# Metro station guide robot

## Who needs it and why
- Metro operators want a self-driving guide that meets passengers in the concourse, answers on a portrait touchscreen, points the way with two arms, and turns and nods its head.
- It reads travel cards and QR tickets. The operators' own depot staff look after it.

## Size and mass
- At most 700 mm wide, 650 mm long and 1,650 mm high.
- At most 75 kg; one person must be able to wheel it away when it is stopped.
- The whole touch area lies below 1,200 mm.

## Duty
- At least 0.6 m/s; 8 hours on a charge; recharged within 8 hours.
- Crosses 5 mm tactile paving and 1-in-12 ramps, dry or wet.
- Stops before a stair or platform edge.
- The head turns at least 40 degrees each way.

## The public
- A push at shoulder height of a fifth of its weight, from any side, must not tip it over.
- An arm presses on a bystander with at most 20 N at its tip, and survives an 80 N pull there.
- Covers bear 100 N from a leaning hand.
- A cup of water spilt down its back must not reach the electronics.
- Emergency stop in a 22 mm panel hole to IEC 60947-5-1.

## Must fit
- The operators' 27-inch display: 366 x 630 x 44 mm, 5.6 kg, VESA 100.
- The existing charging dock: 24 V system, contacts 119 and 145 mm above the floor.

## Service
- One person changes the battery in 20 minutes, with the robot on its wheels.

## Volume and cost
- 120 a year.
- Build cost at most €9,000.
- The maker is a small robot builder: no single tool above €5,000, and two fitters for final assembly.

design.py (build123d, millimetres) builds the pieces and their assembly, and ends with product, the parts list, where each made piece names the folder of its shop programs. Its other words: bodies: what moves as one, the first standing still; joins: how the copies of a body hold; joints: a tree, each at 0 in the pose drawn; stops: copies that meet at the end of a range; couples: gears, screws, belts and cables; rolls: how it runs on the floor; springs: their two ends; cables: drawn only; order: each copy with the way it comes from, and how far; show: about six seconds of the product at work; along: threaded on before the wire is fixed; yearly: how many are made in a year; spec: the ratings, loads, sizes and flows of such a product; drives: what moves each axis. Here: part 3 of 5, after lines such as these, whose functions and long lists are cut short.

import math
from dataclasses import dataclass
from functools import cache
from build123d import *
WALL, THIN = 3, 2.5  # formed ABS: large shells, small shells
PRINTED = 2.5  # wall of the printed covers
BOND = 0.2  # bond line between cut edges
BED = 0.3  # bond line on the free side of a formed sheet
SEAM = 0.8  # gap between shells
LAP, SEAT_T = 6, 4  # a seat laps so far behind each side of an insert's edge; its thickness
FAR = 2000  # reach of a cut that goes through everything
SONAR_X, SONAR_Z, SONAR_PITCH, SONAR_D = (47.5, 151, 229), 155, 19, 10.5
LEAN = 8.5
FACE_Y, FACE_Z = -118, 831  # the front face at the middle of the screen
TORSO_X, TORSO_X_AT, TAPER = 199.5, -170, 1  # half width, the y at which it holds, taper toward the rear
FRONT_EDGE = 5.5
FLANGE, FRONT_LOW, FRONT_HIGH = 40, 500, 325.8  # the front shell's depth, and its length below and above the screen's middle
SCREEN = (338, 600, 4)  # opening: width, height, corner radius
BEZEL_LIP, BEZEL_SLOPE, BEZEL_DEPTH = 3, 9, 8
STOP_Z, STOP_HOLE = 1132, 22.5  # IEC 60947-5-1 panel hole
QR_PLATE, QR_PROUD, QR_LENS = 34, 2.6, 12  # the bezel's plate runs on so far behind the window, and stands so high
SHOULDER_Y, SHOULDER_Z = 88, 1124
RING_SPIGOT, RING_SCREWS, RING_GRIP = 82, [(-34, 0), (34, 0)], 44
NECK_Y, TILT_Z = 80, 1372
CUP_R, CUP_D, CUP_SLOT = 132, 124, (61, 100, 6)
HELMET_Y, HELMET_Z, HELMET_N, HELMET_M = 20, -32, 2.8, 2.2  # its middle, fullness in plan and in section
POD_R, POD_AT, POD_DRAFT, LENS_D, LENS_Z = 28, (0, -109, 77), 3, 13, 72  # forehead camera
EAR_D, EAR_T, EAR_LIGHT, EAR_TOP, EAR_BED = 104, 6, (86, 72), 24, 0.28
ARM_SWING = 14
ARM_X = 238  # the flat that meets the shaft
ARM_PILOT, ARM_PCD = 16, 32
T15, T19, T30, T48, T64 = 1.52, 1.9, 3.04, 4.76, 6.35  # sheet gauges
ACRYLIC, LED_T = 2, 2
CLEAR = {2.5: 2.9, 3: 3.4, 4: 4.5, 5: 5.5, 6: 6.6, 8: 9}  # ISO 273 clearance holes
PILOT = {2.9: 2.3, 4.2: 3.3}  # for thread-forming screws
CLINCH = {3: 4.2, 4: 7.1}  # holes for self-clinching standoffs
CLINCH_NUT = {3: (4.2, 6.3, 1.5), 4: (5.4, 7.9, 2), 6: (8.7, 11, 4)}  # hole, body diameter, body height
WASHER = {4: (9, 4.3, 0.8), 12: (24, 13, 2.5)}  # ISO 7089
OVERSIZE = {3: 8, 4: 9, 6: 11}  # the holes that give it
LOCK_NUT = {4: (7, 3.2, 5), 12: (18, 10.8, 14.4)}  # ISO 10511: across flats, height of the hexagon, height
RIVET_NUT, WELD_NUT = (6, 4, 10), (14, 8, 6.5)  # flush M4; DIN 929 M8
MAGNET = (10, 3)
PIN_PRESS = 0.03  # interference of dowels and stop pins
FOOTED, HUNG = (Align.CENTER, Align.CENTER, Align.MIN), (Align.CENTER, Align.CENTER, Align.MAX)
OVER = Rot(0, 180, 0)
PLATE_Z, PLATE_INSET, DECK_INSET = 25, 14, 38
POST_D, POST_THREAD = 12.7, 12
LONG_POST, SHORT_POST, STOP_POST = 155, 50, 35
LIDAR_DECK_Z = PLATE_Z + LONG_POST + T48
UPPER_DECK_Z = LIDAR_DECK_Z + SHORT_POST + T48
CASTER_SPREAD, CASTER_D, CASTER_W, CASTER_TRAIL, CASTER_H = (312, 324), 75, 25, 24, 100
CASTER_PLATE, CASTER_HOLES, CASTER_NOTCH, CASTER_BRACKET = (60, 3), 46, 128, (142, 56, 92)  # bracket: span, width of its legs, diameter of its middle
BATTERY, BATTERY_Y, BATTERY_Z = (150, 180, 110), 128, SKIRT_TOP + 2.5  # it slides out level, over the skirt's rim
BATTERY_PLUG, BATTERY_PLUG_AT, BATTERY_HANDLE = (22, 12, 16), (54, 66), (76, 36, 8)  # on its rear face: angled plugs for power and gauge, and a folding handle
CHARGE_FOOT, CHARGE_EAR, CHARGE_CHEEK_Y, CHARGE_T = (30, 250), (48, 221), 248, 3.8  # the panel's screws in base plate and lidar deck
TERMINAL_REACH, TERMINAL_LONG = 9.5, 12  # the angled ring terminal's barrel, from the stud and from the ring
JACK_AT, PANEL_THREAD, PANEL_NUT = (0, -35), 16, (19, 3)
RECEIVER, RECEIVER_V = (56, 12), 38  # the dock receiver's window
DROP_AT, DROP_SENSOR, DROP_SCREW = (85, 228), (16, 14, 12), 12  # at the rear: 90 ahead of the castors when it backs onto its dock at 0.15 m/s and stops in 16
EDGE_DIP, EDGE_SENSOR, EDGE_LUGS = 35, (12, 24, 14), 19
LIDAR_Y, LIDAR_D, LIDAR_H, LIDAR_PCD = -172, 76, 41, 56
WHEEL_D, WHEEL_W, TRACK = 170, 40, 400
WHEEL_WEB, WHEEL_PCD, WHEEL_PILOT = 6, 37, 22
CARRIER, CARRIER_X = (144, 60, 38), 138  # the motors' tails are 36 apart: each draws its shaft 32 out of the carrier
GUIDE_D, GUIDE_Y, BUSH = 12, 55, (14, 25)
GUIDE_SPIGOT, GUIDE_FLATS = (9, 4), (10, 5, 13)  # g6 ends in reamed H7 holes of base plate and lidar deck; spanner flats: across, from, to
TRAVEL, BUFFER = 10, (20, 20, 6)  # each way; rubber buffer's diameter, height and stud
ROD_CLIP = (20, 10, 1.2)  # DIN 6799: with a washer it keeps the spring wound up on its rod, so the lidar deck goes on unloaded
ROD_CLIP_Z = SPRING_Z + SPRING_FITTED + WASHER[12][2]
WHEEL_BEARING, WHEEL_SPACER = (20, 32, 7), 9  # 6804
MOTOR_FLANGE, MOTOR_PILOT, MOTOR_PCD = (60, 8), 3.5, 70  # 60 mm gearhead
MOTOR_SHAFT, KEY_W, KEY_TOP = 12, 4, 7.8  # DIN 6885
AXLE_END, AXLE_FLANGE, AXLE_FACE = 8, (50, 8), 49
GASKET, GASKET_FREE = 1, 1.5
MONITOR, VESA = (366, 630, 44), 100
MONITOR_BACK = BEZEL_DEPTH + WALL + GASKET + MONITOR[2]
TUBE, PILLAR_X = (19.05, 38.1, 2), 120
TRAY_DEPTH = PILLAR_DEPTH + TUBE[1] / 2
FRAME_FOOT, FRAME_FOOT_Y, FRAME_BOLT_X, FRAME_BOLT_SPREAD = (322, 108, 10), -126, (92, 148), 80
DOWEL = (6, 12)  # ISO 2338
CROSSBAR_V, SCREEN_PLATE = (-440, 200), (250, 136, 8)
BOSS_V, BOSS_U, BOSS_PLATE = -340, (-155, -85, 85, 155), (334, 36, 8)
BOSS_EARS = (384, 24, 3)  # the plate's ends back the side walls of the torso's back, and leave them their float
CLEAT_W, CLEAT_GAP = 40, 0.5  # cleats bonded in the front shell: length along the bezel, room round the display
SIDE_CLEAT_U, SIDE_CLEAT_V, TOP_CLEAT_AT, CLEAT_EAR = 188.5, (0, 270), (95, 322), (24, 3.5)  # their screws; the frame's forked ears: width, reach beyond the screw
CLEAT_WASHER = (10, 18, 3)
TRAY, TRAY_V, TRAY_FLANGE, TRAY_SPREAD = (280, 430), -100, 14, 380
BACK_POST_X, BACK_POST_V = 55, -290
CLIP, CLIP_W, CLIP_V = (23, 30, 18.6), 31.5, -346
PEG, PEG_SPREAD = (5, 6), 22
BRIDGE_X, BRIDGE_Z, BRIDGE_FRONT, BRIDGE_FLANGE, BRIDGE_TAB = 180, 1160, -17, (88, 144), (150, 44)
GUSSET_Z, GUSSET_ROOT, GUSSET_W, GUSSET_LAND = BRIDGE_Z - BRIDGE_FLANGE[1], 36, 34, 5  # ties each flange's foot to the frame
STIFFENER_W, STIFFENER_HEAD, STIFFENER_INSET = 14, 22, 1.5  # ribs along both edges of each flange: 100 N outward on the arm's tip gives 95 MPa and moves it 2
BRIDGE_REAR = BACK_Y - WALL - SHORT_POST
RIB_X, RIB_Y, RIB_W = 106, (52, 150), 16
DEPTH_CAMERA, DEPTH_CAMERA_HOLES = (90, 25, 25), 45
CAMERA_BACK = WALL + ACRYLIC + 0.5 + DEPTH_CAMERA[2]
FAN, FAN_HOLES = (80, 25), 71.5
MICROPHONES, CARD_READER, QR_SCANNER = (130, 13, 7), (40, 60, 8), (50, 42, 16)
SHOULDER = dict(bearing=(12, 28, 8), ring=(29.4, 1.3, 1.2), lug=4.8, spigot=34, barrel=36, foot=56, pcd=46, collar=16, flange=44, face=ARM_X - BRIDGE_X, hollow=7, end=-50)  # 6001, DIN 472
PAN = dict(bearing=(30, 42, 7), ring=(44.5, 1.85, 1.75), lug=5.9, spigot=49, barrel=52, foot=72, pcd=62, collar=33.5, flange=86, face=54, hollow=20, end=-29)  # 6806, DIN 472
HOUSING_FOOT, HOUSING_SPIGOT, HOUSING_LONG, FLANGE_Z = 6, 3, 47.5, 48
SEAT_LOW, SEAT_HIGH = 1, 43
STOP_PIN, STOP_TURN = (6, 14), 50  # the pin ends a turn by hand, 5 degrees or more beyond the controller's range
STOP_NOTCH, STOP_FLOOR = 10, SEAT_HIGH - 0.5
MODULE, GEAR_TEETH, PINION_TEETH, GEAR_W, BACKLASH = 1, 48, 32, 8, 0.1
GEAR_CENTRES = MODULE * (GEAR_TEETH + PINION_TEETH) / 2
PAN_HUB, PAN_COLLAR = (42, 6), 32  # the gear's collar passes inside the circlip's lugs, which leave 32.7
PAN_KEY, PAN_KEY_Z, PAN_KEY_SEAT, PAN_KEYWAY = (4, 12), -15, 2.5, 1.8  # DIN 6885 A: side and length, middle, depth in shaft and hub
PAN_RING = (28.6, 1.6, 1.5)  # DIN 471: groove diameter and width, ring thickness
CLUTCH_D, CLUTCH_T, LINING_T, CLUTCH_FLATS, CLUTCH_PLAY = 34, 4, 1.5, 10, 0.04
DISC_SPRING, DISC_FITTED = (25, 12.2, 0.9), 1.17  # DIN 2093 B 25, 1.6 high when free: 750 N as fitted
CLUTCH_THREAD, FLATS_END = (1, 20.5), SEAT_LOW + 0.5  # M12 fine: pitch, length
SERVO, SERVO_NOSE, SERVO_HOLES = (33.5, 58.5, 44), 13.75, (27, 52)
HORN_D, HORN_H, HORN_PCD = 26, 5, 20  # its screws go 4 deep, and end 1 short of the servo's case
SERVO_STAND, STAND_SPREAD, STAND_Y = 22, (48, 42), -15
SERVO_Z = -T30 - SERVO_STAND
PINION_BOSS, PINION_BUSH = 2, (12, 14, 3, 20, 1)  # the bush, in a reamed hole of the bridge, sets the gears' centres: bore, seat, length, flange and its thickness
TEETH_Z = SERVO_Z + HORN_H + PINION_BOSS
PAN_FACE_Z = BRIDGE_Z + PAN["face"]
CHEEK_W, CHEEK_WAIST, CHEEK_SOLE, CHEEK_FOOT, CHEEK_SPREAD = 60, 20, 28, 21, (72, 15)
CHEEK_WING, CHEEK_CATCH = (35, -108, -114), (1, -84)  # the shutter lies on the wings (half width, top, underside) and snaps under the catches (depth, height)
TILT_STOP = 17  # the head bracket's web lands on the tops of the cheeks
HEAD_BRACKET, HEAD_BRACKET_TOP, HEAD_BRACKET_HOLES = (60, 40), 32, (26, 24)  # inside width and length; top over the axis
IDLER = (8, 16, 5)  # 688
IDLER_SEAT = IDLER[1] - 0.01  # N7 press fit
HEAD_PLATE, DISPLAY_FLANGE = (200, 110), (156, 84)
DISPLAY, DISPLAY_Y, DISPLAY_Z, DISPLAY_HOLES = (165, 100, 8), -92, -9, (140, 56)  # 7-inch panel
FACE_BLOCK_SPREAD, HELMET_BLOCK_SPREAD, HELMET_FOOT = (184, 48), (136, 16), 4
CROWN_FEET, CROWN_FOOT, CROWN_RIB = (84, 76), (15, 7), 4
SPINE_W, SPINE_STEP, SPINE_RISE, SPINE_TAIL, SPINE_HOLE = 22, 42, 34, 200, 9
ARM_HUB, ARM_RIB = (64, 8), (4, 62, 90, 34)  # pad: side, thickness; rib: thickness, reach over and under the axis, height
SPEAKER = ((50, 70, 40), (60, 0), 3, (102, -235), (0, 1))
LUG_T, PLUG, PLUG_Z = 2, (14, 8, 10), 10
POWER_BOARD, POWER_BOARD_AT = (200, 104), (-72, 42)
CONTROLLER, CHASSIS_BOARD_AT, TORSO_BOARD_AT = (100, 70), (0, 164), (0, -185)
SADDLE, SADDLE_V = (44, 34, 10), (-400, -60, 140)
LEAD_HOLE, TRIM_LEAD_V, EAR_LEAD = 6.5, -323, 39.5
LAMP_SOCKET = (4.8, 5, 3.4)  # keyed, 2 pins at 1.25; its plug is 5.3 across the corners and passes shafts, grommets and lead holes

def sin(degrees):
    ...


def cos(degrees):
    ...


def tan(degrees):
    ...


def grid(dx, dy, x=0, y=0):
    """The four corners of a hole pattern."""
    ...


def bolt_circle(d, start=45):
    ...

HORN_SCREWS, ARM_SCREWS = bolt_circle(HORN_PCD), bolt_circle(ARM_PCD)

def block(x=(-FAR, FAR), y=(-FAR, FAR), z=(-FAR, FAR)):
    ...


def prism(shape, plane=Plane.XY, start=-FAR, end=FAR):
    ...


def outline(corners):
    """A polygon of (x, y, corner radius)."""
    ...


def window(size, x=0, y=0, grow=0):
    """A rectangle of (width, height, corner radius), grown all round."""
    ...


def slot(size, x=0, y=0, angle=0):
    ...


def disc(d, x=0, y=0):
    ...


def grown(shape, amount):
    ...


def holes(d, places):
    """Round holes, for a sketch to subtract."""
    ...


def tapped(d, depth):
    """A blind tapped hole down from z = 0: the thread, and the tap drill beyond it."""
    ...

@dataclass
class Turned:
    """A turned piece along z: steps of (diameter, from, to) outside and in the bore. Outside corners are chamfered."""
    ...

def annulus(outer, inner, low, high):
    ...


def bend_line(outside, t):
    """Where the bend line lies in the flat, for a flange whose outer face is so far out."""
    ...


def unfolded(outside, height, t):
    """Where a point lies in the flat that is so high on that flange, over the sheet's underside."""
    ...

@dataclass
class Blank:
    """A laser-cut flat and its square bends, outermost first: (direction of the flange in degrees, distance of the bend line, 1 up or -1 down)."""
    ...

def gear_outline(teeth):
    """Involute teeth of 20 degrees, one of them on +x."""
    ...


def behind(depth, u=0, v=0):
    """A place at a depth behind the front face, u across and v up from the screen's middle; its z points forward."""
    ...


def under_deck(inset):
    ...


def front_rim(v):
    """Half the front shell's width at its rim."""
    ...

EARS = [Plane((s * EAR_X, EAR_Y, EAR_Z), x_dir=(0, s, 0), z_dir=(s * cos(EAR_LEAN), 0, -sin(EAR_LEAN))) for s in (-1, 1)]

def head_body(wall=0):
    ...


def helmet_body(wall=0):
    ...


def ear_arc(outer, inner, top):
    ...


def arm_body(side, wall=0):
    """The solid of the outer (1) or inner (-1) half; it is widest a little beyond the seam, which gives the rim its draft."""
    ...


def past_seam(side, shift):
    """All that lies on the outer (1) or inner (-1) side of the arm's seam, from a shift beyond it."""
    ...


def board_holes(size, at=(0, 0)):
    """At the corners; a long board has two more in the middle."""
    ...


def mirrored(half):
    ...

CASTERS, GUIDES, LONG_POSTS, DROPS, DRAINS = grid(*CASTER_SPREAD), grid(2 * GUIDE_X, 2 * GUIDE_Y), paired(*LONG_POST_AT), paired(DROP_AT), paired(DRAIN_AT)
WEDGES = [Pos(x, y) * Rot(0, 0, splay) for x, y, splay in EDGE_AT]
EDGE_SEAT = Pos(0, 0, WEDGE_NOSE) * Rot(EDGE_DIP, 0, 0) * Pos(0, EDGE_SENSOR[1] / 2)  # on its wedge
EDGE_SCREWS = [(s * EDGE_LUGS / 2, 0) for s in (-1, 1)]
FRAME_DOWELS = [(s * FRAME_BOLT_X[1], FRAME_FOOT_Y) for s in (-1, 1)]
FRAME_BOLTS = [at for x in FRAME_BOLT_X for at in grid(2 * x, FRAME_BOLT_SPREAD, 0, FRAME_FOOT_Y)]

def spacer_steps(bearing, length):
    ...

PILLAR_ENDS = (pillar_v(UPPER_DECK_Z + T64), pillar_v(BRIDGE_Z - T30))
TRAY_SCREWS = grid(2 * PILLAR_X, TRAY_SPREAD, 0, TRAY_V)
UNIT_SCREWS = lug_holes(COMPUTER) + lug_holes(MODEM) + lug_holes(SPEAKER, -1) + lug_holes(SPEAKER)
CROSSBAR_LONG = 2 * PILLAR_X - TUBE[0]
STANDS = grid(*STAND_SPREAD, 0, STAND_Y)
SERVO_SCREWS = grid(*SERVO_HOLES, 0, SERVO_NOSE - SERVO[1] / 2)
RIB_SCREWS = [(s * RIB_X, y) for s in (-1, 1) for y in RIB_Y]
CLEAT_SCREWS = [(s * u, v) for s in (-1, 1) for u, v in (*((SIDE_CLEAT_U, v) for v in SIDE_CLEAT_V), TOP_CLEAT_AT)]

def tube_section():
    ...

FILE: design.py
def make_pillar():
    """Along z, with y to the rear; both ends are mitred to lie level."""
    with BuildPart() as p:
        extrude(tube_section(), FAR / 2, both=True)
        for end, keep in zip(PILLAR_ENDS, (Keep.TOP, Keep.BOTTOM)):
            split(bisect_by=Plane((0, 0, end), z_dir=(0, -sin(LEAN), cos(LEAN))), keep=keep)
        add([prism(disc(RIVET_NUT[0], 0, v), Plane.XZ, end=0) for _, v in TRAY_SCREWS[:2]], mode=Mode.SUBTRACT)
    return p.part


def make_crossbar():
    with BuildPart() as p:
        extrude(tube_section(), CROSSBAR_LONG / 2, both=True)
        add(prism(disc(CLEAR[4]), Plane.XZ, end=0), mode=Mode.SUBTRACT)  # vent for welding
    return p.part


def frame_foot_blank():
    with BuildSketch(mode=Mode.PRIVATE) as s:
        add(window(FRAME_FOOT, 0, FRAME_FOOT_Y))
        add([window((136, 70, 15), 0, FRAME_FOOT_Y)] + holes(CLEAR[8], FRAME_BOLTS + [(side * PILLAR_X, FRAME_FOOT_Y) for side in (-1, 1)]), mode=Mode.SUBTRACT)
        add([disc(DOWEL[0] + 0.1, *FRAME_DOWELS[0]), slot((DOWEL[0] + 3, DOWEL[0] + 0.4), *FRAME_DOWELS[1])], mode=Mode.SUBTRACT)  # the slot takes up the welds' shrinkage
    return Blank(s.sketch, T64)


def make_frame_foot():
    with BuildPart() as p:
        extrude(frame_foot_blank().flat, T64)
    return p.part


def cleat_fork(u, v):
    """Open toward the side, so that the cleat's screw floats both ways."""
    return slot((3 * OVERSIZE[3], OVERSIZE[3]), u + math.copysign(OVERSIZE[3], u), v)


def screen_plate_blank():
    with BuildSketch(mode=Mode.PRIVATE) as s:
        add(window(SCREEN_PLATE))
        add(window((2 * (SIDE_CLEAT_U + CLEAT_EAR[1]), CLEAT_EAR[0], 3), y=SIDE_CLEAT_V[0]))
        add([cleat_fork(*at) for at in CLEAT_SCREWS[::3]], mode=Mode.SUBTRACT)
        add(holes(CLEAR[4], grid(VESA, VESA)) + [disc(80)], mode=Mode.SUBTRACT)  # VESA 100
    return Blank(s.sketch, T30)


def make_screen_plate():
    with BuildPart() as p:
        extrude(screen_plate_blank().flat, T30)
    return p.part


def boss_plate_blank():
    with BuildSketch(mode=Mode.PRIVATE) as s:
        add(window(BOSS_PLATE))
        add(window(BOSS_EARS))
        add(holes(OVERSIZE[4], [(u, 0) for u in BOSS_U]), mode=Mode.SUBTRACT)
    return Blank(s.sketch, T30)


def make_boss_plate():
    with BuildPart() as p:
        extrude(boss_plate_blank().flat, T30)
    return p.part


def cleat_plate_blank():
    """Welded to the top of a pillar, it holds the front shell at its side and at its top edge."""
    (u, v), low, (wide, edge) = TOP_CLEAT_AT, SIDE_CLEAT_V[1], CLEAT_EAR
    inner, outer, end = u - 11, PILLAR_X + 14, SIDE_CLEAT_U + edge
    with BuildSketch(mode=Mode.PRIVATE) as s:
        add(outline([(inner, v + 11, 4), (inner, v - 12, 8), (PILLAR_X - 14, low - wide / 2, 4), (end, low - wide / 2, 3), (end, low + wide / 2, 3), (outer, low + wide, 8), (outer, v + 11, 4)]))
        add([cleat_fork(*CLEAT_SCREWS[4]), disc(OVERSIZE[3], u, v)], mode=Mode.SUBTRACT)
    return Blank(s.sketch, T30)


def make_cleat_plate():
    with BuildPart() as p:
        extrude(cleat_plate_blank().flat, T30, dir=(0, 0, 1))
    return p.part


def cleat_washer_blank():
    return Blank(window(CLEAT_WASHER) - disc(CLEAR[3]), T15)


def make_cleat_washer():
    with BuildPart() as p:
        extrude(cleat_washer_blank().flat, T15)
    return p.part


def joint_holes(joint):
    """The bridge's holes for one housing and its servo, which lies toward -y."""
    return [disc(joint["spigot"] + 0.2), disc(PINION_BUSH[1], 0, -GEAR_CENTRES)] + holes(CLINCH_NUT[4][0], bolt_circle(joint["pcd"])) + holes(CLEAR[4], [(x, y - GEAR_CENTRES) for x, y in STANDS])


def shoulder_bridge_blank():
    """The top plate with a flange for each shoulder and a tab for the back; it lies upside down."""
    front, rear, tab = SHOULDER_Y - BRIDGE_FLANGE[0] / 2, SHOULDER_Y + BRIDGE_FLANGE[0] / 2, BRIDGE_TAB[0] / 2
    end, root = unfolded(BRIDGE_X, BRIDGE_FLANGE[1], T30), BRIDGE_X - 24
    with BuildSketch(mode=Mode.PRIVATE) as s:
        add(outline(mirrored([(PILLAR_X + 18, BRIDGE_FRONT, 5), (PILLAR_X + 18, front, 12), (end, front, 3), (end, rear, 3), (root, rear, 12),
                              (RIB_X + 12, RIB_Y[1] + 16, 12), (tab, RIB_Y[1] + 16, 8), (tab, unfolded(BRIDGE_REAR, BRIDGE_TAB[1], T30), 8)])))
        add([Pos(0, NECK_Y) * Rot(0, 0, -90) * hole for hole in joint_holes(PAN)] + holes(OVERSIZE[4], RIB_SCREWS), mode=Mode.SUBTRACT)
        for side in (-1, 1):
            axis = Pos(side * unfolded(BRIDGE_X, BRIDGE_Z - SHOULDER_Z, T30), SHOULDER_Y) * Rot(0, 0, side * 90)
            add([axis * hole for hole in joint_holes(SHOULDER) + holes(CLINCH_NUT[4][0], RING_SCREWS)], mode=Mode.SUBTRACT)
            add(disc(CLEAR[6], side * BACK_POST_X, unfolded(BRIDGE_REAR, BRIDGE_Z - STOP_Z, T30)), mode=Mode.SUBTRACT)
    return Blank(s.sketch, T30, [(90, bend_line(BRIDGE_REAR, T30), 1)] + [(way, bend_line(BRIDGE_X, T30), 1) for way in (0, 180)])


def make_shoulder_bridge():
    with BuildPart() as p:
        add(shoulder_bridge_blank().formed())
    return p.part


def shoulder_gusset_blank():
    """Lies level, welded to the back of a pillar and the upper crossbar; a flange of the bridge stands on it."""
    root, outer = FACE_Y + TRAY_DEPTH / cos(LEAN) + (GUSSET_Z - FACE_Z) * tan(LEAN), BRIDGE_X + GUSSET_LAND
    front, rear = (SHOULDER_Y + s * (BRIDGE_FLANGE[0] / 2 + GUSSET_LAND) for s in (-1, 1))
    heel = PILLAR_X + TUBE[0] / 2 - 2 * TUBE[2]
    with BuildSketch(mode=Mode.PRIVATE) as s:
        add(outline([(heel - GUSSET_ROOT, root, 0), (heel, root, 0), (outer, front - 8, 10), (outer, rear, 4), (outer - GUSSET_W, rear, 10), (outer - GUSSET_W, SHOULDER_Y - 20, 20)]))
    return Blank(s.sketch, T30)


def shoulder_rib_blank():
    """Stands on the gusset, inside the bridge's flange at x = 0; its corner is cropped for the bend."""
    high, crop = BRIDGE_FLANGE[1] - T30, 2 * T30
    with BuildSketch(mode=Mode.PRIVATE) as s:
        add(outline([(0, 0, 0), (STIFFENER_W, 0, 0), (STIFFENER_HEAD, high, 0), (crop, high, 0), (0, high - crop, 0)]))
    return Blank(s.sketch, T30)


def make_shoulder_rib():
    with BuildPart() as p:
        extrude(shoulder_rib_blank().flat, T30, dir=(0, 0, 1))
    return p.part


def make_shoulder_gusset():
    with BuildPart() as p:
        extrude(shoulder_gusset_blank().flat, T30, dir=(0, 0, 1))
    return p.part


def electronics_tray_blank():
    top, low = TRAY[1] / 2 + TRAY_V, TRAY[1] / 2 - TRAY_V
    with BuildSketch(mode=Mode.PRIVATE) as s:
        add(window((TRAY[0], 2 * unfolded(TRAY[1] / 2, TRAY_FLANGE, T15), 4), 0, TRAY_V))
        add(holes(CLEAR[4], TRAY_SCREWS) + holes(CLEAR[6], [(side * BACK_POST_X, BACK_POST_V) for side in (-1, 1)]), mode=Mode.SUBTRACT)
        add(holes(CLINCH_NUT[3][0], UNIT_SCREWS) + holes(CLINCH[3], board_holes(CONTROLLER, TORSO_BOARD_AT)), mode=Mode.SUBTRACT)
    return Blank(s.sketch, T15, [(90, bend_line(top, T15), 1), (270, bend_line(low, T15), 1)])


def make_electronics_tray():
    with BuildPart() as p:
        add(electronics_tray_blank().formed())
    return p.part


def make_front_boss():
    long = MONITOR_BACK - WALL
    with BuildPart() as p:
        revolve(Plane.XZ * outline([(0, 0, 0), (13, 0, 0), (13, PRINTED, 0), (7, PRINTED, 3), (6, long - 7, 3), (9, long - 3, 0), (9, long, 0), (0, long, 0)]), Axis.Z)
        with Locations((0, 0, long)):
            Hole(PILOT[4.2] / 2, depth=14)
    return p.part

def side_cleat(v):
    """Bonded along the front shell's side wall, it reaches past the display to the frame."""
    inner, outer = MONITOR[0] / 2 + CLEAT_GAP, front_rim(v) - WALL - BOND / 2
    with BuildPart() as p:
        extrude(Plane.XZ * outline([(inner, -WALL, 0), (outer - (FLANGE - WALL) * tan(TAPER), -WALL, FRONT_EDGE - WALL), (outer, -FLANGE, 0), (outer - 1, -FLANGE - 2, 0),
                                    (outer - 1, -MONITOR_BACK, 0), (inner, -MONITOR_BACK, 1)]), CLEAT_W / 2, both=True)
        with Locations((SIDE_CLEAT_U, 0, -MONITOR_BACK)):
            Hole(PILOT[2.9] / 2, depth=12)
    return p.part


def make_middle_cleat():
    return side_cleat(SIDE_CLEAT_V[0])


def make_upper_cleat():
    return side_cleat(SIDE_CLEAT_V[1])


def make_top_cleat():
    """Its strip is bonded behind half of the joint between front shell and deck, and laps both; its post reaches over the display to the frame."""
    (u, v), low, to_face = TOP_CLEAT_AT, MONITOR[1] / 2 + CLEAT_GAP, behind(0).inverse()
    with BuildPart() as p:
        add(block((BOND / 2 - u, u - BOND / 2), (low, FAR), (-FLANGE, 0)))
        add([to_face * under_deck(WALL + SEAT_T), to_face * MIC_BAR * block(y=(-MICROPHONES[1] / 2 - BED, FAR))], mode=Mode.SUBTRACT)
        add(block((-CLEAT_W / 2, CLEAT_W / 2), (low, v + 8), (-MONITOR_BACK, 0)))
        add(to_face * under_deck(WALL + BOND / 2), mode=Mode.INTERSECT)
        with Locations((0, v, -MONITOR_BACK)):
            Hole(PILOT[2.9] / 2, depth=12)
    return p.part


def make_camera_cradle():
    """A hat over the depth camera, bonded inside the front shell."""
    half, high, deep = DEPTH_CAMERA[0] / 2 + BED, DEPTH_CAMERA[1], CAMERA_BACK - WALL
    with BuildPart() as p:
        Box(2 * (half + 16), high, WALL, align=FOOTED)
        Box(2 * (half + WALL), high, deep + WALL, align=FOOTED)
        Box(2 * half, high, deep, align=FOOTED, mode=Mode.SUBTRACT)
        with GridLocations(DEPTH_CAMERA_HOLES, 0, 2, 1):
            Hole(CLEAR[3] / 2)
    return p.part


def screen_gasket_blank():
    return Blank(window(SCREEN, grow=BEZEL_LIP + 2) - window(SCREEN, grow=BED), GASKET_FREE)


def make_screen_gasket():
    with BuildPart() as p:
        extrude(screen_gasket_blank().flat, GASKET_FREE)
    return p.part


def make_deck_rib():
    """Bonded under the shoulder deck, it stands on the bridge on two legs."""
    with BuildPart() as p:
        add(block((-RIB_W / 2, RIB_W / 2), (RIB_Y[0] - 8, RIB_Y[1] + 8), (BRIDGE_Z, FAR)) & under_deck(WALL + BOND / 2))
        add(prism(window((RIB_Y[1] - RIB_Y[0] - 16, 92, 25), sum(RIB_Y) / 2, BRIDGE_Z), Plane.YZ), mode=Mode.SUBTRACT)
        with Locations(*[(0, y, BRIDGE_Z) for y in RIB_Y]):
            Hole(PILOT[4.2] / 2, depth=14)
    return p.part


def make_trim_clip():
    """Bonded across the back of the trim's light window; two pegs locate it in the front shell, and a pair of magnets holds it there."""
    with BuildPart() as p:
        with GridLocations(0, PEG_SPREAD, 1, 2):
            Cylinder(PEG[0] / 2, PEG[1], align=HUNG)
        chamfer(p.edges().group_by(Axis.Z)[0], 1)
        extrude(window((*CLIP[:2], 3)), CLIP[2])
        Hole((MAGNET[0] + BOND) / 2, depth=MAGNET[1])
    return p.part


# ======== Shoulder and neck drives
CHEEK_SCREWS = grid(*CHEEK_SPREAD)
HUB_Z = TEETH_Z - PAN_HUB[1]
CLUTCH_Z = TEETH_Z + GEAR_W + LINING_T
CLUTCH_BORE = SHOULDER["bearing"][0] + 0.1
CLUTCH_PLATE = Turned([(CLUTCH_D, 0, CLUTCH_T), (SHOULDER["collar"], CLUTCH_T, SEAT_LOW - CLUTCH_Z)], [(CLUTCH_FLATS, 0, SEAT_LOW - CLUTCH_Z)], 0.3)
DISC_Z = TEETH_Z - LINING_T - (SEAT_LOW - CLUTCH_Z)
SLEEVE_LONG = SEAT_HIGH - SEAT_LOW - 2 * SHOULDER["bearing"][2]
SHOULDER_SLEEVE = Turned([(SHOULDER["collar"], 0, SLEEVE_LONG)], [(CLUTCH_BORE, 0, SLEEVE_LONG)], 0.3)
SHOULDER_GEAR = Turned([(MODULE * (GEAR_TEETH + 2), TEETH_Z, TEETH_Z + GEAR_W)], [(SHOULDER["bearing"][0], TEETH_Z, TEETH_Z + GEAR_W)], 0.3)
PAN_GEAR = Turned([(PAN_HUB[0], HUB_Z, TEETH_Z), *SHOULDER_GEAR.outside, (PAN_COLLAR, TEETH_Z + GEAR_W, SEAT_LOW)], [(PAN["bearing"][0], HUB_Z, SEAT_LOW)], 0.3)
JOURNAL = (SERVO_STAND - HORN_H - PINION_BUSH[4] - 0.5, -SERVO_Z - HORN_H - 0.5)
PINION = Turned([(HORN_D, 0, PINION_BOSS), (MODULE * (PINION_TEETH + 2), PINION_BOSS, PINION_BOSS + GEAR_W), (PINION_BUSH[1], PINION_BOSS + GEAR_W, JOURNAL[0]),
                 (PINION_BUSH[0] - 0.04, *JOURNAL)], [(8, 0, JOURNAL[1])])
HORN_SPACER_T = (HEAD_BRACKET[0] - SERVO[2]) / 2 - HORN_H
HORN_SPACER = Turned([(HORN_D + 1, 0, HORN_SPACER_T)], [(8, 0, HORN_SPACER_T)], 0.3)
IDLER_Z = (HEAD_BRACKET[0] - SERVO[2]) / 2 - 1
IDLER_PIN = Turned([(IDLER[0] - 0.01, -2, IDLER_Z + IDLER[2]), (10, IDLER_Z + IDLER[2], IDLER_Z + IDLER[2] + 2)], [(CLEAR[3], -2, IDLER_Z + IDLER[2] + 2)], 0.3)


def housing_steps(joint):
    outer = joint["bearing"][1]
    return Turned([(joint["spigot"], -HOUSING_SPIGOT, 0), (joint["foot"], 0, HOUSING_FOOT), (joint["barrel"], HOUSING_FOOT, HOUSING_LONG)],
                  [(outer, -HOUSING_SPIGOT, SEAT_HIGH), (outer - 4, SEAT_HIGH, HOUSING_LONG)])


def shaft_steps(joint):
    d = joint["bearing"][0]
    steps = [(d - 0.01, joint["end"], SEAT_HIGH), (joint["collar"], SEAT_HIGH, FLANGE_Z), (joint["flange"], FLANGE_Z, joint["face"])]
    if joint is SHOULDER:
        steps.append((ARM_PILOT - 0.2, joint["face"], joint["face"] + THIN + T19))
    return Turned(steps, [(joint["hollow"], joint["end"], steps[-1][2])])


def joint_spacer_steps(joint):
    return spacer_steps(joint["bearing"], SEAT_HIGH - SEAT_LOW - 2 * joint["bearing"][2])


def stop_radius(joint):
    return (joint["barrel"] + joint["bearing"][1] - 4) / 4


def stop_notch(joint):
    """The arc in the housing's lip in which the shaft's pin runs."""
    r = stop_radius(joint)
    half = STOP_TURN - math.degrees((STOP_NOTCH - STOP_PIN[0]) / 2 / r)
    with BuildSketch(mode=Mode.PRIVATE) as s:
        SlotArc(Edge.make_three_point_arc(*((r * cos(a), r * sin(a)) for a in (-half, 0, half))), STOP_NOTCH)
    return s.sketch


def housing(joint):
    groove, width, _ = joint["ring"]
    with BuildPart() as p:
        revolve(housing_steps(joint).section(), Axis.Z)
        add(prism(disc(groove), start=SEAT_LOW - width, end=SEAT_LOW), mode=Mode.SUBTRACT)
        add(prism(stop_notch(joint), start=STOP_FLOOR), mode=Mode.SUBTRACT)
        with Locations(*bolt_circle(joint["pcd"])):
            Hole(CLEAR[4] / 2)
    return p.part


def shaft(joint, screws, drive):
    """A hollow flanged shaft with a hole for the stop pin, and the cuts by which its gear drives it."""
    with BuildPart() as p:
        revolve(shaft_steps(joint).section(), Axis.Z)
        add(drive, mode=Mode.SUBTRACT)
        with Locations(*screws):
            Hole(4 / 2)
        with Locations((stop_radius(joint), 0)):
            Hole((STOP_PIN[0] - PIN_PRESS) / 2)
    return p.part


def joint_spacer(joint):
    with BuildPart() as p:
        revolve(joint_spacer_steps(joint).section(), Axis.Z)
    return p.part


def tooth_gaps(teeth, low):
    return prism(disc(MODULE * (teeth + 6)) - gear_outline(teeth), start=low, end=low + GEAR_W)


def clutch_hole():
    """Round with two flats, like the shoulder shaft's end."""
    with BuildSketch(mode=Mode.PRIVATE) as s:
        Circle(CLUTCH_BORE / 2)
        Rectangle(CLUTCH_FLATS, CLUTCH_D, mode=Mode.INTERSECT)
    return s.sketch


def make_clutch_plate():
    with BuildPart() as p:
        revolve(CLUTCH_PLATE.section(), Axis.Z)
        add(prism(clutch_hole()), mode=Mode.SUBTRACT)
    return p.part


def make_shoulder_sleeve():
    """Between the inner rings, it keeps the clutch's spring force off the balls."""
    with BuildPart() as p:
        revolve(SHOULDER_SLEEVE.section(), Axis.Z)
    return p.part


def make_pan_key():
    side, long = PAN_KEY
    with BuildPart() as p:
        extrude(Plane.YZ.offset(PAN["bearing"][0] / 2 - PAN_KEY_SEAT) * slot((long, side), 0, PAN_KEY_Z, 90), side)
    return p.part


def make_shoulder_housing():
    return housing(SHOULDER)


def make_shoulder_shaft():
    flat = (CLUTCH_FLATS - CLUTCH_PLAY) / 2
    return shaft(SHOULDER, ARM_SCREWS, [block(x=side, z=(-FAR, FLATS_END)) for side in ((flat, FAR), (-FAR, -flat))])


def make_shoulder_spacer():
    return joint_spacer(SHOULDER)


def make_shoulder_gear():
    with BuildPart() as p:
        revolve(SHOULDER_GEAR.section(), Axis.Z)
        add(tooth_gaps(GEAR_TEETH, TEETH_Z), mode=Mode.SUBTRACT)
    return p.part


def make_pan_housing():
    return housing(PAN)


def make_pan_shaft():
    groove, width, _ = PAN_RING
    return shaft(PAN, grid(*CHEEK_SPREAD[::-1]), [make_pan_key(), annulus(PAN["collar"], groove, HUB_Z - width, HUB_Z)])


def make_pan_spacer():
    return joint_spacer(PAN)


def make_pan_gear():
    with BuildPart() as p:
        revolve(PAN_GEAR.section(), Axis.Z)
        add([tooth_gaps(GEAR_TEETH, TEETH_Z), block((0, PAN["bearing"][0] / 2 + PAN_KEYWAY), (-PAN_KEY[0] / 2, PAN_KEY[0] / 2))], mode=Mode.SUBTRACT)
    return p.part


def make_pinion():
    with BuildPart() as p:
        revolve(PINION.section(), Axis.Z)
        add(tooth_gaps(PINION_TEETH, PINION_BOSS), mode=Mode.SUBTRACT)
        with Locations(*HORN_SCREWS):
            Hole(CLEAR[2.5] / 2)
    return p.part


def make_horn_spacer():
    with BuildPart() as p:
        revolve(HORN_SPACER.section(), Axis.Z)
        with Locations(*HORN_SCREWS):
            Hole(CLEAR[2.5] / 2)
    return p.part


def make_idler_pin():
    with BuildPart() as p:
        revolve(IDLER_PIN.section(), Axis.Z)
    return p.part


def servo_face_holes():
    return [disc(HORN_D + 1.5)] + holes(CLEAR[2.5], SERVO_SCREWS)


def servo_plate_blank():
    with BuildSketch(mode=Mode.PRIVATE) as s:
        add(window((STAND_SPREAD[0] + 16, 65, 6), 0, STAND_Y))
        add(servo_face_holes() + holes(CLINCH[4], STANDS), mode=Mode.SUBTRACT)
    return Blank(s.sketch, T19)


def make_servo_plate():
    with BuildPart() as p:
        extrude(servo_plate_blank().flat, T19)
    return p.part


def neck_cheek_blank():
    """Holds one face of the tilt servo, and stands on the pan shaft's flange; its top is the tilt's stop. The origin is on the tilt axis."""
    (wing, seat, under), (barb, catch), half, high = CHEEK_WING, CHEEK_CATCH, CHEEK_W / 2, TILT_Z - PAN_FACE_Z
    top = (HEAD_BRACKET_TOP - T30) * cos(TILT_STOP) - HEAD_BRACKET[1] / 2 * sin(TILT_STOP)
    with BuildSketch(mode=Mode.PRIVATE) as s:
        add(outline(mirrored([(CHEEK_SOLE / 2, -unfolded(high, CHEEK_FOOT, T30), 4), (CHEEK_SOLE / 2, -CUP_R - 12, 8), (CHEEK_WAIST / 2, -CUP_R - 2, 8), (CHEEK_WAIST / 2, under - 4, 4),
                              (wing, under, 2), (wing, seat, 1), (half - barb, seat, 0), (half - barb, catch, 0), (half, catch, 0), (half, top, 1)])))
        add(window((CHEEK_W - 24, 48, 10), 0, -76), mode=Mode.SUBTRACT)
        add(servo_face_holes() + holes(CLEAR[4], [(y, -unfolded(high, x - SERVO[2] / 2, T30)) for x, y in CHEEK_SCREWS[2:]]), mode=Mode.SUBTRACT)
    return Blank(s.sketch, T30, [(270, bend_line(high, T30), 1)])


def make_neck_cheek():
    with BuildPart() as p:
        add(neck_cheek_blank().formed())
    return p.part


def head_bracket_blank():
    """The U on the tilt axis, lying upside down: the horn drives the leg at -x, the idler bearing sits in the other."""
    half = HEAD_BRACKET[0] / 2 + T30
    axis = unfolded(half, HEAD_BRACKET_TOP, T30)
    with BuildSketch(mode=Mode.PRIVATE) as s:
        RectangleRounded(2 * (axis + 16), HEAD_BRACKET[1], 12)
        add(holes(CLINCH_NUT[4][0], grid(*HEAD_BRACKET_HOLES)) + holes(CLEAR[2.5], [(x - axis, y) for x, y in HORN_SCREWS]) + [disc(IDLER_SEAT, axis)], mode=Mode.SUBTRACT)
    return Blank(s.sketch, T30, [(way, bend_line(half, T30), 1) for way in (0, 180)])


def make_head_bracket():
    with BuildPart() as p:
        add(head_bracket_blank().formed())
    return p.part


HEAD_PLATE_TOP = HEAD_BRACKET_TOP + T19
FACE_BLOCK_SCREWS, HELMET_BLOCK_SCREWS = grid(*FACE_BLOCK_SPREAD), grid(*HELMET_BLOCK_SPREAD, 0, HELMET_Y)


def head_plate_blank():
    """Carries the face shell and the helmet, and the face display on its flange; it lies upside down."""
    half, rear, flange = HEAD_PLATE[0] / 2, HEAD_PLATE[1], DISPLAY_FLANGE[0] / 2
    with BuildSketch(mode=Mode.PRIVATE) as s:
        add(outline(mirrored([(flange, -unfolded(-DISPLAY_Y, DISPLAY_FLANGE[1], T19), 6), (flange, -66, 10), (half, -36, 10), (half, 40, 10), (45, rear, 25)])))
        add([window((70, 36, 12), 0, -50), window((60, 44, 12), 0, 62), window((100, 40, 12), 0, -unfolded(-DISPLAY_Y, HEAD_PLATE_TOP - DISPLAY_Z, T19))], mode=Mode.SUBTRACT)
        add(holes(CLEAR[4], grid(*HEAD_BRACKET_HOLES)) + holes(CLEAR[3], FACE_BLOCK_SCREWS) + holes(CLINCH_NUT[3][0], HELMET_BLOCK_SCREWS), mode=Mode.SUBTRACT)
        add(holes(CLEAR[3], [(x, -unfolded(-DISPLAY_Y, HEAD_PLATE_TOP - z, T19)) for x, z in grid(*DISPLAY_HOLES, 0, DISPLAY_Z)]), mode=Mode.SUBTRACT)
    return Blank(s.sketch, T19, [(270, bend_line(-DISPLAY_Y, T19), 1)])


def make_head_plate():
    with BuildPart() as p:
        add(head_plate_blank().formed())
    return p.part


def make_face_block():
    """Bonded behind an ear, it hangs the face shell from the head plate; its window lets a driver reach the tilt screws."""
    x, top = FACE_BLOCK_SPREAD[0] / 2, HEAD_BRACKET_TOP
    with BuildPart() as p:
        add(prism(outline([(x - 6, top, 0), (x - 6, top - 12, 3), (x + 22, 0, 10), (x + 26, -16, 0), (x + 50, -16, 0), (x + 50, 4, 0), (x + 32, 8, 0), (x + 8, top, 0)]), Plane.XZ, 0, 30))
        split(bisect_by=EARS[1].offset(-THIN - BOND / 2), keep=Keep.BOTTOM)
        add(Pos(-BOND, 0, 0) * head_body(THIN), mode=Mode.INTERSECT)
        mirror(about=Plane.XZ)
        add(block(y=(-14, 14), z=(-FAR, 14)), mode=Mode.SUBTRACT)
        with Locations((0, 0, top)), Locations(*FACE_BLOCK_SCREWS[2:]):
            Hole(PILOT[2.9] / 2, depth=9)
    return p.part


def make_helmet_block():
    """Bonded inside the helmet, it stands on the head plate under the crown."""
    x, z = HELMET_BLOCK_SPREAD[0] / 2, HEAD_PLATE_TOP
    with BuildPart() as p:
        add(prism(outline([(x - 6, z, 0), (x + 18, z, 0), (x + 42, z + 20, 8), (x + 70, z + 20, 0), (x + 70, z + 48, 0), (x + 32, z + 48, 0), (x + 32, z + 26, 8),
                           (x + 8, z + HELMET_FOOT, 2), (x - 6, z + HELMET_FOOT, 0)]), Plane.XZ, -HELMET_Y - 14, -HELMET_Y + 14))
        add(Pos(-BOND, 0, 0) * helmet_body(THIN), mode=Mode.INTERSECT)
        add([prism(hole) for hole in holes(CLEAR[3], HELMET_BLOCK_SCREWS[2:])], mode=Mode.SUBTRACT)
    return p.part


def make_crown_rib():
    """Bonded under the crown; the magnets in its feet hold it on the head plate, and a suction cup lifts it off."""
    x, z, feet = CROWN_FEET[0] / 2, HEAD_PLATE_TOP, grid(*CROWN_FEET, 0, HELMET_Y)[2:]
    with BuildPart() as p:
        add(prism(window((CROWN_FEET[1] + 12, 400, 1), HELMET_Y, z) - window((CROWN_FEET[1] - 12, 136, 20), HELMET_Y, z), Plane.YZ, x - CROWN_RIB / 2, x + CROWN_RIB / 2))
        split(bisect_by=Plane.XY.offset(z), keep=Keep.TOP)
        add(Pos(0, 0, -BOND / 2) * helmet_body(THIN), mode=Mode.INTERSECT)
        with Locations((0, 0, z)), Locations(*feet):
            Cylinder(CROWN_FOOT[0] / 2, CROWN_FOOT[1], align=FOOTED)
            Hole((MAGNET[0] + BOND) / 2, depth=MAGNET[1])
    return p.part


def make_arm_hub():
    """Bonded in the inner arm shell; its pad and two ribs spread the shaft's load into the curved wall."""
    (side, pad), (rib, over, under, high), floor = ARM_HUB, ARM_RIB, ARM_X + THIN
    with BuildPart() as p:
        add(block((floor, floor + high), (-side / 2, side / 2), (-under, over)))
        add([block((floor + pad, FAR), (rib - side / 2, side / 2 - rib)), *(block(y=(rib - side / 2, side / 2 - rib), z=z) for z in ((side / 2, FAR), (-FAR, -side / 2)))], mode=Mode.SUBTRACT)
        add(arm_body(-1, THIN + BOND), mode=Mode.INTERSECT)
        add(past_seam(1, -SEAM), mode=Mode.SUBTRACT)
        add(prism(disc(SHOULDER["flange"]), Plane.YZ, floor, floor + pad))
        with Locations(Plane.YZ):
            Hole(ARM_PILOT / 2 + BOND, depth=FAR)
            with Locations(*ARM_SCREWS):
                Hole(CLEAR[4] / 2, depth=FAR)
    return p.part


def arm_spine_blank():
    """Clamps hub and inner arm shell to the shaft, and steps out to carry the light strip down the arm."""
    ledge = unfolded(SPINE_STEP, SPINE_RISE, T19)
    end = unfolded(ledge, SPINE_TAIL, T19)
    with BuildSketch(mode=Mode.PRIVATE) as s:
        Circle(ARM_PCD / 2 + 10)
        add(window((SPINE_W, end, 5), 0, -end / 2))
        add([disc(SPINE_HOLE)] + holes(CLEAR[4], ARM_SCREWS), mode=Mode.SUBTRACT)
    return Blank(s.sketch, T19, [(270, bend_line(ledge, T19), -1), (270, bend_line(SPINE_STEP, T19), 1)])


def make_arm_spine():
    with BuildPart() as p:
        add(arm_spine_blank().formed())
    return p.part


# ======== Bought parts
def make_screw(standard, d, length):
    head, high = {"ISO4762": ({2.5: 4.5, 3: 5.5, 4: 7, 5: 8.5, 6: 10, 8: 13}.get(d), d), "ISO7380": (10.5 if d == 6 else 1.9 * d, 0.55 * d),
                  "TAPPING": (1.9 * d, 0.83 * d)}[standard]
    with BuildPart() as p:
        Cylinder(d / 2, length, align=HUNG)
        chamfer(p.edges().sort_by(Axis.Z)[0], d * (0.35 if standard == "TAPPING" else 0.1))
        Cylinder(head / 2, high, align=FOOTED)
        fillet(p.edges().sort_by(Axis.Z)[-1], high * (0.1 if standard == "ISO4762" else 0.6))
        with BuildSketch(Plane.XY.offset(high)):
            RegularPolygon(d * (0.4 if standard == "ISO4762" else 0.28), 6, major_radius=False)
        extrude(amount=-0.45 * d, mode=Mode.SUBTRACT)
    return p.part


def make_sleeve(outer, inner, length):
    with BuildPart() as p:
        Cylinder(outer / 2, length, align=FOOTED)
        Hole(inner / 2)
    return p.part


def make_bearing_ring(size, inner):
    bore, outer, width = size
    race = bore + 0.32 * (outer - bore)
    if inner:
        return make_sleeve(race, bore, width) - annulus(outer, race - 0.7, 0.38 * width - 0.02, 0.62 * width + 0.02)
    return make_sleeve(outer, race + 0.1, width) + annulus(outer - 1, race - 0.66, 0.38 * width, 0.62 * width)


def make_circlip(outer, inner, thick):
    with BuildPart() as p:
        add(make_sleeve(outer, inner, thick))
        add(block(x=(0, FAR), y=(-inner / 7, inner / 7)), mode=Mode.SUBTRACT)
    return p.part


def make_bore_circlip(joint):
    """With the two lugs for the pliers, which stand inward."""
    (groove, _, thick), lug, inner = joint["ring"], joint["lug"], joint["bearing"][1] - 4
    r = groove / 2 - lug + 2.2
    y = inner / 7 + 2.4
    with BuildPart() as p:
        add(make_circlip(groove, inner, thick))
        with Locations(*[(math.sqrt(r ** 2 - y ** 2), s * y) for s in (-1, 1)]):
            Cylinder(2.2, thick, align=FOOTED)
            Hole(1)
    return p.part


def make_disc_spring():
    """As fitted; its inner edge stands on z = 0."""
    outer, inner, thick = DISC_SPRING
    with BuildPart() as p:
        revolve(Plane.XZ * outline([(inner / 2, 0, 0), (outer / 2, DISC_FITTED - thick, 0), (outer / 2, DISC_FITTED, 0), (inner / 2, thick, 0)]), Axis.Z)
    return p.part


def make_pinion_bush():
    bore, seat, long, flange, lip = PINION_BUSH
    return annulus(seat, bore, 0, long - lip) + annulus(flange, bore, -lip, 0)


def make_gearmotor():
    """Flange, planetary gearhead, motor, and the cap over brake and encoder."""
    with BuildPart() as p:
        extrude(window((MOTOR_FLANGE[0], MOTOR_FLANGE[0], 4)), -MOTOR_FLANGE[1])
        for d, low, high in ((WHEEL_BEARING[1] - 0.04, 0, MOTOR_PILOT), (52, -50, 0), (57, -98, -50), (50, -120, -98)):
            add(prism(disc(d), start=low, end=high))
        Hole(MOTOR_SHAFT / 2 + 0.02, depth=20)
        add(prism(disc(30.2), start=-20.05, end=-13.95), mode=Mode.SUBTRACT)
        with Locations(*bolt_circle(MOTOR_PCD)):
            Hole(CLEAR[4] / 2)
    return p.part


def make_gearmotor_shaft():
    with BuildPart() as p:
        add(prism(disc(MOTOR_SHAFT - 0.02), start=-20, end=32))
        chamfer(p.edges().sort_by(Axis.Z)[-1], 0.5)
        add(prism(disc(30), start=-20, end=-14))  # planet carrier
        add(block((0, KEY_TOP - 0.3), (-KEY_W / 2 + 0.01, KEY_W / 2 - 0.01), (10, 30)))
    return p.part


def make_drive_wheel():
    """An aluminium wheel with a bonded tread; z = 0 is the face that bolts to the axle."""
    low, r = (TRACK - WHEEL_W) / 2 - CARRIER_X - AXLE_FACE, WHEEL_D / 2
    high = low + WHEEL_W
    with BuildPart() as p:
        revolve(Plane.XZ * outline([(WHEEL_PILOT / 2, 0, 0), (r - 24, 0, 3), (r - 22, low, 0), (r, low, 8), (r, high, 8), (r - 22, high, 0), (r - 26, WHEEL_WEB, 4), (WHEEL_PILOT / 2, WHEEL_WEB, 0)]), Axis.Z)
        with Locations(*bolt_circle(WHEEL_PCD)):
            Hole(CLEAR[5] / 2)
        with PolarLocations(42, 6):
            Hole(10)
    return p.part


def make_guide_rod():
    (spigot, long), (across, *flats) = GUIDE_SPIGOT, GUIDE_FLATS
    with BuildPart() as p:
        revolve(Turned([(spigot - 0.02, -long, 0), (GUIDE_D, 0, LONG_POST), (spigot - 0.02, LONG_POST, LONG_POST + long)], []).section(), Axis.Z)
        add([at * tapped(6, POST_THREAD) for at in (Pos(0, 0, LONG_POST + long), Pos(0, 0, -long) * OVER)], mode=Mode.SUBTRACT)
        add([block(x=side, z=flats) for side in ((across / 2, FAR), (-FAR, -across / 2))], mode=Mode.SUBTRACT)
        add(up(ROD_CLIP_Z - PLATE_Z) * annulus(*ROD_CLIP[:2], -0.05, ROD_CLIP[2]), mode=Mode.SUBTRACT)
    return p.part


def make_rod_clip():
    """Open toward +x."""
    with BuildPart() as p:
        add(make_sleeve(*ROD_CLIP))
        add(block(x=(0, FAR), y=(-0.42 * ROD_CLIP[1], 0.42 * ROD_CLIP[1])), mode=Mode.SUBTRACT)
    return p.part


def make_round(d, length, edge=0.3):
    """A dowel or a disc magnet."""
    with BuildPart() as p:
        Cylinder(d / 2, length, align=FOOTED)
        chamfer(p.edges().filter_by(GeomType.CIRCLE), edge)
    return p.part


def make_buffer():
    with BuildPart() as p:
        Cylinder(BUFFER[0] / 2, BUFFER[1], align=FOOTED)
        Cylinder(3, BUFFER[2], align=HUNG)
    return p.part


def make_caster_plate():
    side, thick = CASTER_PLATE
    with BuildPart() as p:
        add(prism(window((side, side, 6)), start=CASTER_H - thick, end=CASTER_H))
        for d, low, high in ((40, 8, thick), (12, 14, 8), (20, 16, 14)):  # race and king pin
            add(prism(disc(d), start=CASTER_H - low, end=CASTER_H - high))
        add([prism(hole) for hole in holes(CLEAR[6], grid(CASTER_HOLES, CASTER_HOLES))], mode=Mode.SUBTRACT)
    return p.part


def make_caster_fork():
    top, axle, inside = CASTER_H - 8.05, CASTER_D / 2, CASTER_W / 2 + 0.2
    with BuildPart() as p:
        add(annulus(44, 12.1, top - 5.9, top))
        leg = outline([(-16, top - 1, 0), (CASTER_TRAIL - 6, axle - 9, 7), (CASTER_TRAIL + 11, axle - 9, 7), (16, top - 1, 0)])
        add([prism(leg, Plane.YZ, inside, inside + 2.5), prism(leg, Plane.YZ, -inside - 2.5, -inside)])
        add(prism(disc(8, CASTER_TRAIL, axle), Plane.YZ, -inside - 4, inside + 4))
    return p.part


def make_caster_wheel():
    with BuildPart() as p:
        Cylinder(CASTER_D / 2, CASTER_W)
        fillet(p.edges().filter_by(GeomType.CIRCLE), 5)
        Hole(4.04)
    return p.part


def make_servo():
    """z = 0 is the face round the horn; the case lies toward -y."""
    with BuildPart() as p:
        extrude(window((*SERVO[:2], 2), 0, SERVO_NOSE - SERVO[1] / 2), -SERVO[2])
        Hole(6.03, depth=10)
        with Locations((0, 0, 0), (0, 0, -SERVO[2])), Locations(*SERVO_SCREWS):
            Hole(2.5 / 2, depth=6)
        with Locations((0, 0, -SERVO[2])):
            Hole(IDLER[0] / 2, depth=2)
            Hole(3 / 2, depth=10)
    return p.part


def make_servo_horn():
    with BuildPart() as p:
        for d, low, high in ((12, -10, 1), (HORN_D, 0.1, HORN_H), (7.95, HORN_H, HORN_H + 2)):
            add(prism(disc(d), start=low, end=high))
        with Locations(*HORN_SCREWS):
            Hole(2.5 / 2)
    return p.part


def make_case(size, taps=(), d=3, edge=1.5):
    """A plain case on z = 0, with tapped holes in that face."""
    with BuildPart() as p:
        Box(*size, align=FOOTED)
        chamfer(p.edges(), edge)
        if taps:
            with Locations(*taps):
                Hole(d / 2, depth=2 * d)
    return p.part


def make_battery():
    """With its handle folded, and both plugs in their sockets."""
    (x, z), rear = BATTERY_PLUG_AT, BATTERY[1] / 2
    with BuildPart() as p:
        add(make_case(BATTERY, edge=3))
        add(prism(window(BATTERY_HANDLE, y=z) - window(BATTERY_HANDLE, y=z, grow=-5), Plane.XZ, -rear - 6, -rear))
        with Locations(*[(s * x, rear + BATTERY_PLUG[1] / 2, z) for s in (-1, 1)]):
            Box(*BATTERY_PLUG)
    return p.part


def make_ring_terminal():
    """Angled: the ring lies on z = 0, and the barrel stands beside it toward -x."""
    outer, inner, thick = WASHER[4]
    with BuildPart() as p:
        extrude(disc(outer) + slot((TERMINAL_REACH + 5, 5), -TERMINAL_REACH / 2), thick)
        Hole(inner / 2)
        with Locations((-TERMINAL_REACH, 0)):
            Cylinder(2.3, TERMINAL_LONG, align=FOOTED)
    return p.part


def plugs(unit, side):
    """Where the leads leave a boxed unit's plugs, on its -y or +y side."""
    (long, wide, _), count = unit[0], unit[4][side > 0]
    return [Vector(long * ((k + 0.5) / count - 0.5), side * (wide / 2 + PLUG[1]), PLUG_Z) for k in range(count)]


def make_lugged_case(unit, fins=0):
    (long, wide, high), pattern, d, *_ = unit
    with BuildPart() as p:
        extrude(window((long, wide, 3)), high)
        extrude(window((pattern[0] + 10, wide, 3)), LUG_T)
        with Locations(*set(grid(*pattern))):
            Hole(CLEAR[d] / 2)
        with Locations(*[at - Vector(0, side * PLUG[1] / 2) for side in (-1, 1) for at in plugs(unit, side)]):
            Box(*PLUG)
        if fins:
            with Locations((0, 0, high)), GridLocations(long / (fins + 1), 0, fins, 1):
                Box(long / (fins + 1) - 2, wide, 6, align=HUNG, mode=Mode.SUBTRACT)
    return p.part


def make_grommet(size, hole, sheet):
    flange, bore, lip = size
    with BuildPart() as p:
        add(annulus(flange, bore, -sheet - lip, lip))
        add(annulus(FAR, hole, -sheet, 0), mode=Mode.SUBTRACT)
    return p.part


def make_saddle():
    """A wire saddle on its adhesive foot, which is z = 0."""
    high, wide, long = SADDLE
    with BuildPart() as p:
        Box(26, 22, 2, align=FOOTED)
        extrude(Plane.XZ * (window((wide, high - 1, 5), y=(high + 1) / 2) - window((wide, high - 1, 5), y=(high + 1) / 2, grow=-2)), long / 2, both=True)
    return p.part


def make_speaker():
    with BuildPart() as p:
        add(make_lugged_case(SPEAKER))
        with Locations((0, 0, SPEAKER[0][2])):
            Cone(8, 21, 8, align=HUNG, mode=Mode.SUBTRACT)
    return p.part


def make_lidar():
    with BuildPart() as p:
        Cylinder(LIDAR_D / 2, 18, align=FOOTED)
        Cylinder(LIDAR_D / 2 - 3, LIDAR_H, align=FOOTED)
        fillet(p.edges().sort_by(Axis.Z)[-1], 4)
        with Locations(*bolt_circle(LIDAR_PCD)):
            Hole(3 / 2, depth=6)
    return p.part


def make_sonar():
    """z = 0 is the band's outer face."""
    with BuildPart() as p:
        add(prism(window((14, 36, 2)), start=-WALL - 11, end=-WALL - BOND))
        add([prism(disc(SONAR_D - 0.2, 0, s * SONAR_PITCH / 2), start=-WALL - 1, end=-0.5) for s in (-1, 1)])
    return p.part


def make_drop_sensor():
    with BuildPart() as p:
        Box(*DROP_SENSOR, align=FOOTED)
        extrude(window((DROP_SCREW + 10, DROP_SENSOR[1], 3), DROP_SCREW / 2), LUG_T)
        with Locations((DROP_SCREW, 0)):
            Hole(CLEAR[3] / 2)
    return p.part


def make_edge_sensor():
    """Its window is in the face at -y."""
    with BuildPart() as p:
        Box(*EDGE_SENSOR, align=FOOTED)
        extrude(window((EDGE_LUGS + 7, 10, 3)), LUG_T)
        with Locations(*EDGE_SCREWS):
            Hole(CLEAR[3] / 2)
    return p.part


def make_fan():
    side, thick = FAN
    with BuildPart() as p:
        extrude(window((side, side, 4)), thick)
        Hole(side / 2 - 2)
        Cylinder(16, thick, align=FOOTED)
        with Locations((0, 0, thick)), PolarLocations(27, 4, 45):
            Box(26, 4, 2, align=HUNG)
        with Locations((0, 0, 11)), PolarLocations(25, 7):
            Box(22, 1.2, 20, rotation=(40, 0, 0))
        with Locations(*grid(FAN_HOLES, FAN_HOLES)):
            Hole(CLEAR[4] / 2)
    return p.part


def make_qr_scanner():
    """Its lens lies in a round well of the face at z = 0."""
    with BuildPart() as p:
        add(make_case(QR_SCANNER, edge=0.5))
        Hole(QR_LENS / 2, depth=6)
    return p.part


def make_head_camera():
    with BuildPart() as p:
        Cylinder(LENS_D / 2 - 0.1, 14, align=HUNG)
        add(block((-8, 8), (-8, 8), (-22, -14)))
    return p.part


def make_stop_button():
    """The mushroom head and its bezel stand on z = 0; the contact block passes through the panel hole."""
    with BuildPart() as p:
        for d, low, high in ((21, -38, -14), (22, -14, 0), (29, 0, 7), (18, 7, 13), (38, 13, 24)):
            add(prism(disc(d), start=low, end=high))
        fillet(p.edges().sort_by(Axis.Z)[-1], 7)
    return p.part

def make_nut(flats, d, thick):
    with BuildPart() as p:
        with BuildSketch():
            RegularPolygon(flats / 2, 6, major_radius=False)
            Circle(d / 2, mode=Mode.SUBTRACT)
        extrude(amount=thick)
    return p.part


def make_lock_nut(d):
    flats, hexagon, high = LOCK_NUT[d]
    with BuildPart() as p:
        add(make_nut(flats, d, hexagon))
        add(annulus(0.9 * flats, d, hexagon, high))
    return p.part


def make_clinch_nut(d):
    shank, body, high = CLINCH_NUT[d]
    with BuildPart() as p:
        Cylinder(body / 2, high, align=FOOTED)
        Cylinder(shank / 2, 0.9, align=HUNG)
        Hole(d / 2)
    return p.part


def make_main_switch():
    with BuildPart() as p:
        Box(21, 15, 2, align=FOOTED)
        extrude(Plane.XZ * outline([(-8.3, 2, 0), (8.3, 2, 0), (8.3, 5.1, 0), (-8.3, 3.1, 0)]), 5, both=True)
        Box(19, 12.7, 11, align=HUNG)
        Box(7.8, 4.8, 17.1, align=HUNG)
    return p.part


def panel_barrel():
    """A flanged, threaded body for a round panel hole; the panel's face is z = 0."""
    with BuildPart(mode=Mode.PRIVATE) as p:
        for d, low, high in ((13, -20, -10), (PANEL_THREAD, -10, 0), (20, 0, 2)):
            add(prism(disc(d), start=low, end=high))
    return p.part


def make_charge_socket():
    with BuildPart() as p:
        add(panel_barrel())
        Hole(6, depth=8)
        with Locations((0, 0, -8)), GridLocations(5, 0, 2, 1):
            Cylinder(0.8, 6, align=FOOTED)
    return p.part


def make_key_switch():
    with BuildPart() as p:
        add(panel_barrel())
        Box(1.6, 7, 16, mode=Mode.SUBTRACT)
    return p.part


def make_dock_receiver():
    """Its window fills a slot of the charge panel, whose face is z = 0."""
    with BuildPart() as p:
        add(prism(grown(slot(RECEIVER), -BOND), start=-CHARGE_T, end=0))
        add(prism(window((*RECEIVER, 1), grow=3), start=-CHARGE_T - 12, end=-CHARGE_T))
    return p.part


def make_led_strip(size, end):
    """With its socket at the end toward -y (-1) or +y (1)."""
    with BuildPart() as p:
        add(make_case(size, edge=0.3))
        with Locations((0, end * (size[1] - LAMP_SOCKET[1] - 1) / 2, LED_T)):
            Box(*LAMP_SOCKET, align=FOOTED)
    return p.part


def make_ear_led():
    """Its socket points through the ear."""
    wide, long, high = LAMP_SOCKET
    with BuildPart() as p:
        extrude(ear_arc(*EAR_LIGHT, EAR_TOP - 2), LED_T)
        with Locations((0, -EAR_LEAD)):
            Box(wide, high, long - WALL, align=HUNG)
    return p.part


# ======== Places
def level(z, points, turn=Location()):
    return [Pos(x, y, z) * turn for x, y in points]


def each(frames, *places):
    return [frame * place for frame in frames for place in places]


def up(z):
    return Pos(0, 0, z)


def sideways(x, y, z):
    """A left and a right frame whose z points outward and whose y points up."""
    return [Plane((s * x, y, z), x_dir=(0, s, 0), z_dir=(s, 0, 0)).location for s in (-1, 1)]


def bearing_seats(joint):
    return [up(SEAT_LOW), up(SEAT_HIGH - joint["bearing"][2])]


CARRIERS = sideways(CARRIER_X, 0, WHEEL_D / 2)
WEDGE_SEATS = each(WEDGES, up(UPPER_DECK_Z))
EDGE_SENSORS = each(WEDGE_SEATS, EDGE_SEAT)
ROD_WASHERS = level(PLATE_Z - T48, GUIDES, OVER) + level(LIDAR_DECK_Z, GUIDES)
JOINTS = [*sideways(BRIDGE_X, SHOULDER_Y, SHOULDER_Z), Pos(0, NECK_Y, BRIDGE_Z) * Rot(0, 0, 90)]  # left shoulder, right shoulder, pan
JOINT_ANGLES = (ARM_SWING, -ARM_SWING, 0)
SHAFTS = [joint * Rot(0, 0, angle) for joint, angle in zip(JOINTS, JOINT_ANGLES)]
CHEEKS = sideways(SERVO[2] / 2, NECK_Y, TILT_Z)
SERVOS = [*each(JOINTS, Pos(0, -GEAR_CENTRES, SERVO_Z)), CHEEKS[1]]
HORNS = [servo * Rot(0, 0, (180 - angle * GEAR_TEETH) / PINION_TEETH) for servo, angle in zip(SERVOS, JOINT_ANGLES)] + SERVOS[3:]
ARMS = [Pos(0, SHOULDER_Y, SHOULDER_Z) * Rot(-ARM_SWING, 0, 0) * Rot(0, 0, angle) for angle in (180, 0)]
SPINES = each(SHAFTS[:2], up(SHOULDER["face"] + THIN + ARM_HUB[1]))
HEAD = Pos(0, NECK_Y, TILT_Z)
HEAD_SIDES = [HEAD * Rot(0, 0, angle) for angle in (180, 0)]
HELMET_SIDES = [HEAD * Pos(0, HELMET_Y) * Rot(0, 0, angle) * Pos(0, -HELMET_Y) for angle in (180, 0)]
EAR_SEATS = [HEAD * ear.offset(EAR_BED).location for ear in EARS]
DISPLAY_BACK = HEAD * Pos(0, DISPLAY_Y, DISPLAY_Z) * Rot(90, 0, 0)
HEAD_CAMERA = HEAD * Pos(0, POD_AT[1] - POD_R + 1.5, LENS_Z) * Rot(90, 0, 0)
TRAY_PLACE = behind(TRAY_DEPTH) * OVER
TRAY_TOP = TRAY_PLACE * up(T15)
BOARD_FEET = [Pos(*POWER_BOARD_AT, UPPER_DECK_Z - T48), Pos(*CHASSIS_BOARD_AT, LIDAR_DECK_Z - T48), TRAY_PLACE * Pos(TORSO_BOARD_AT)]
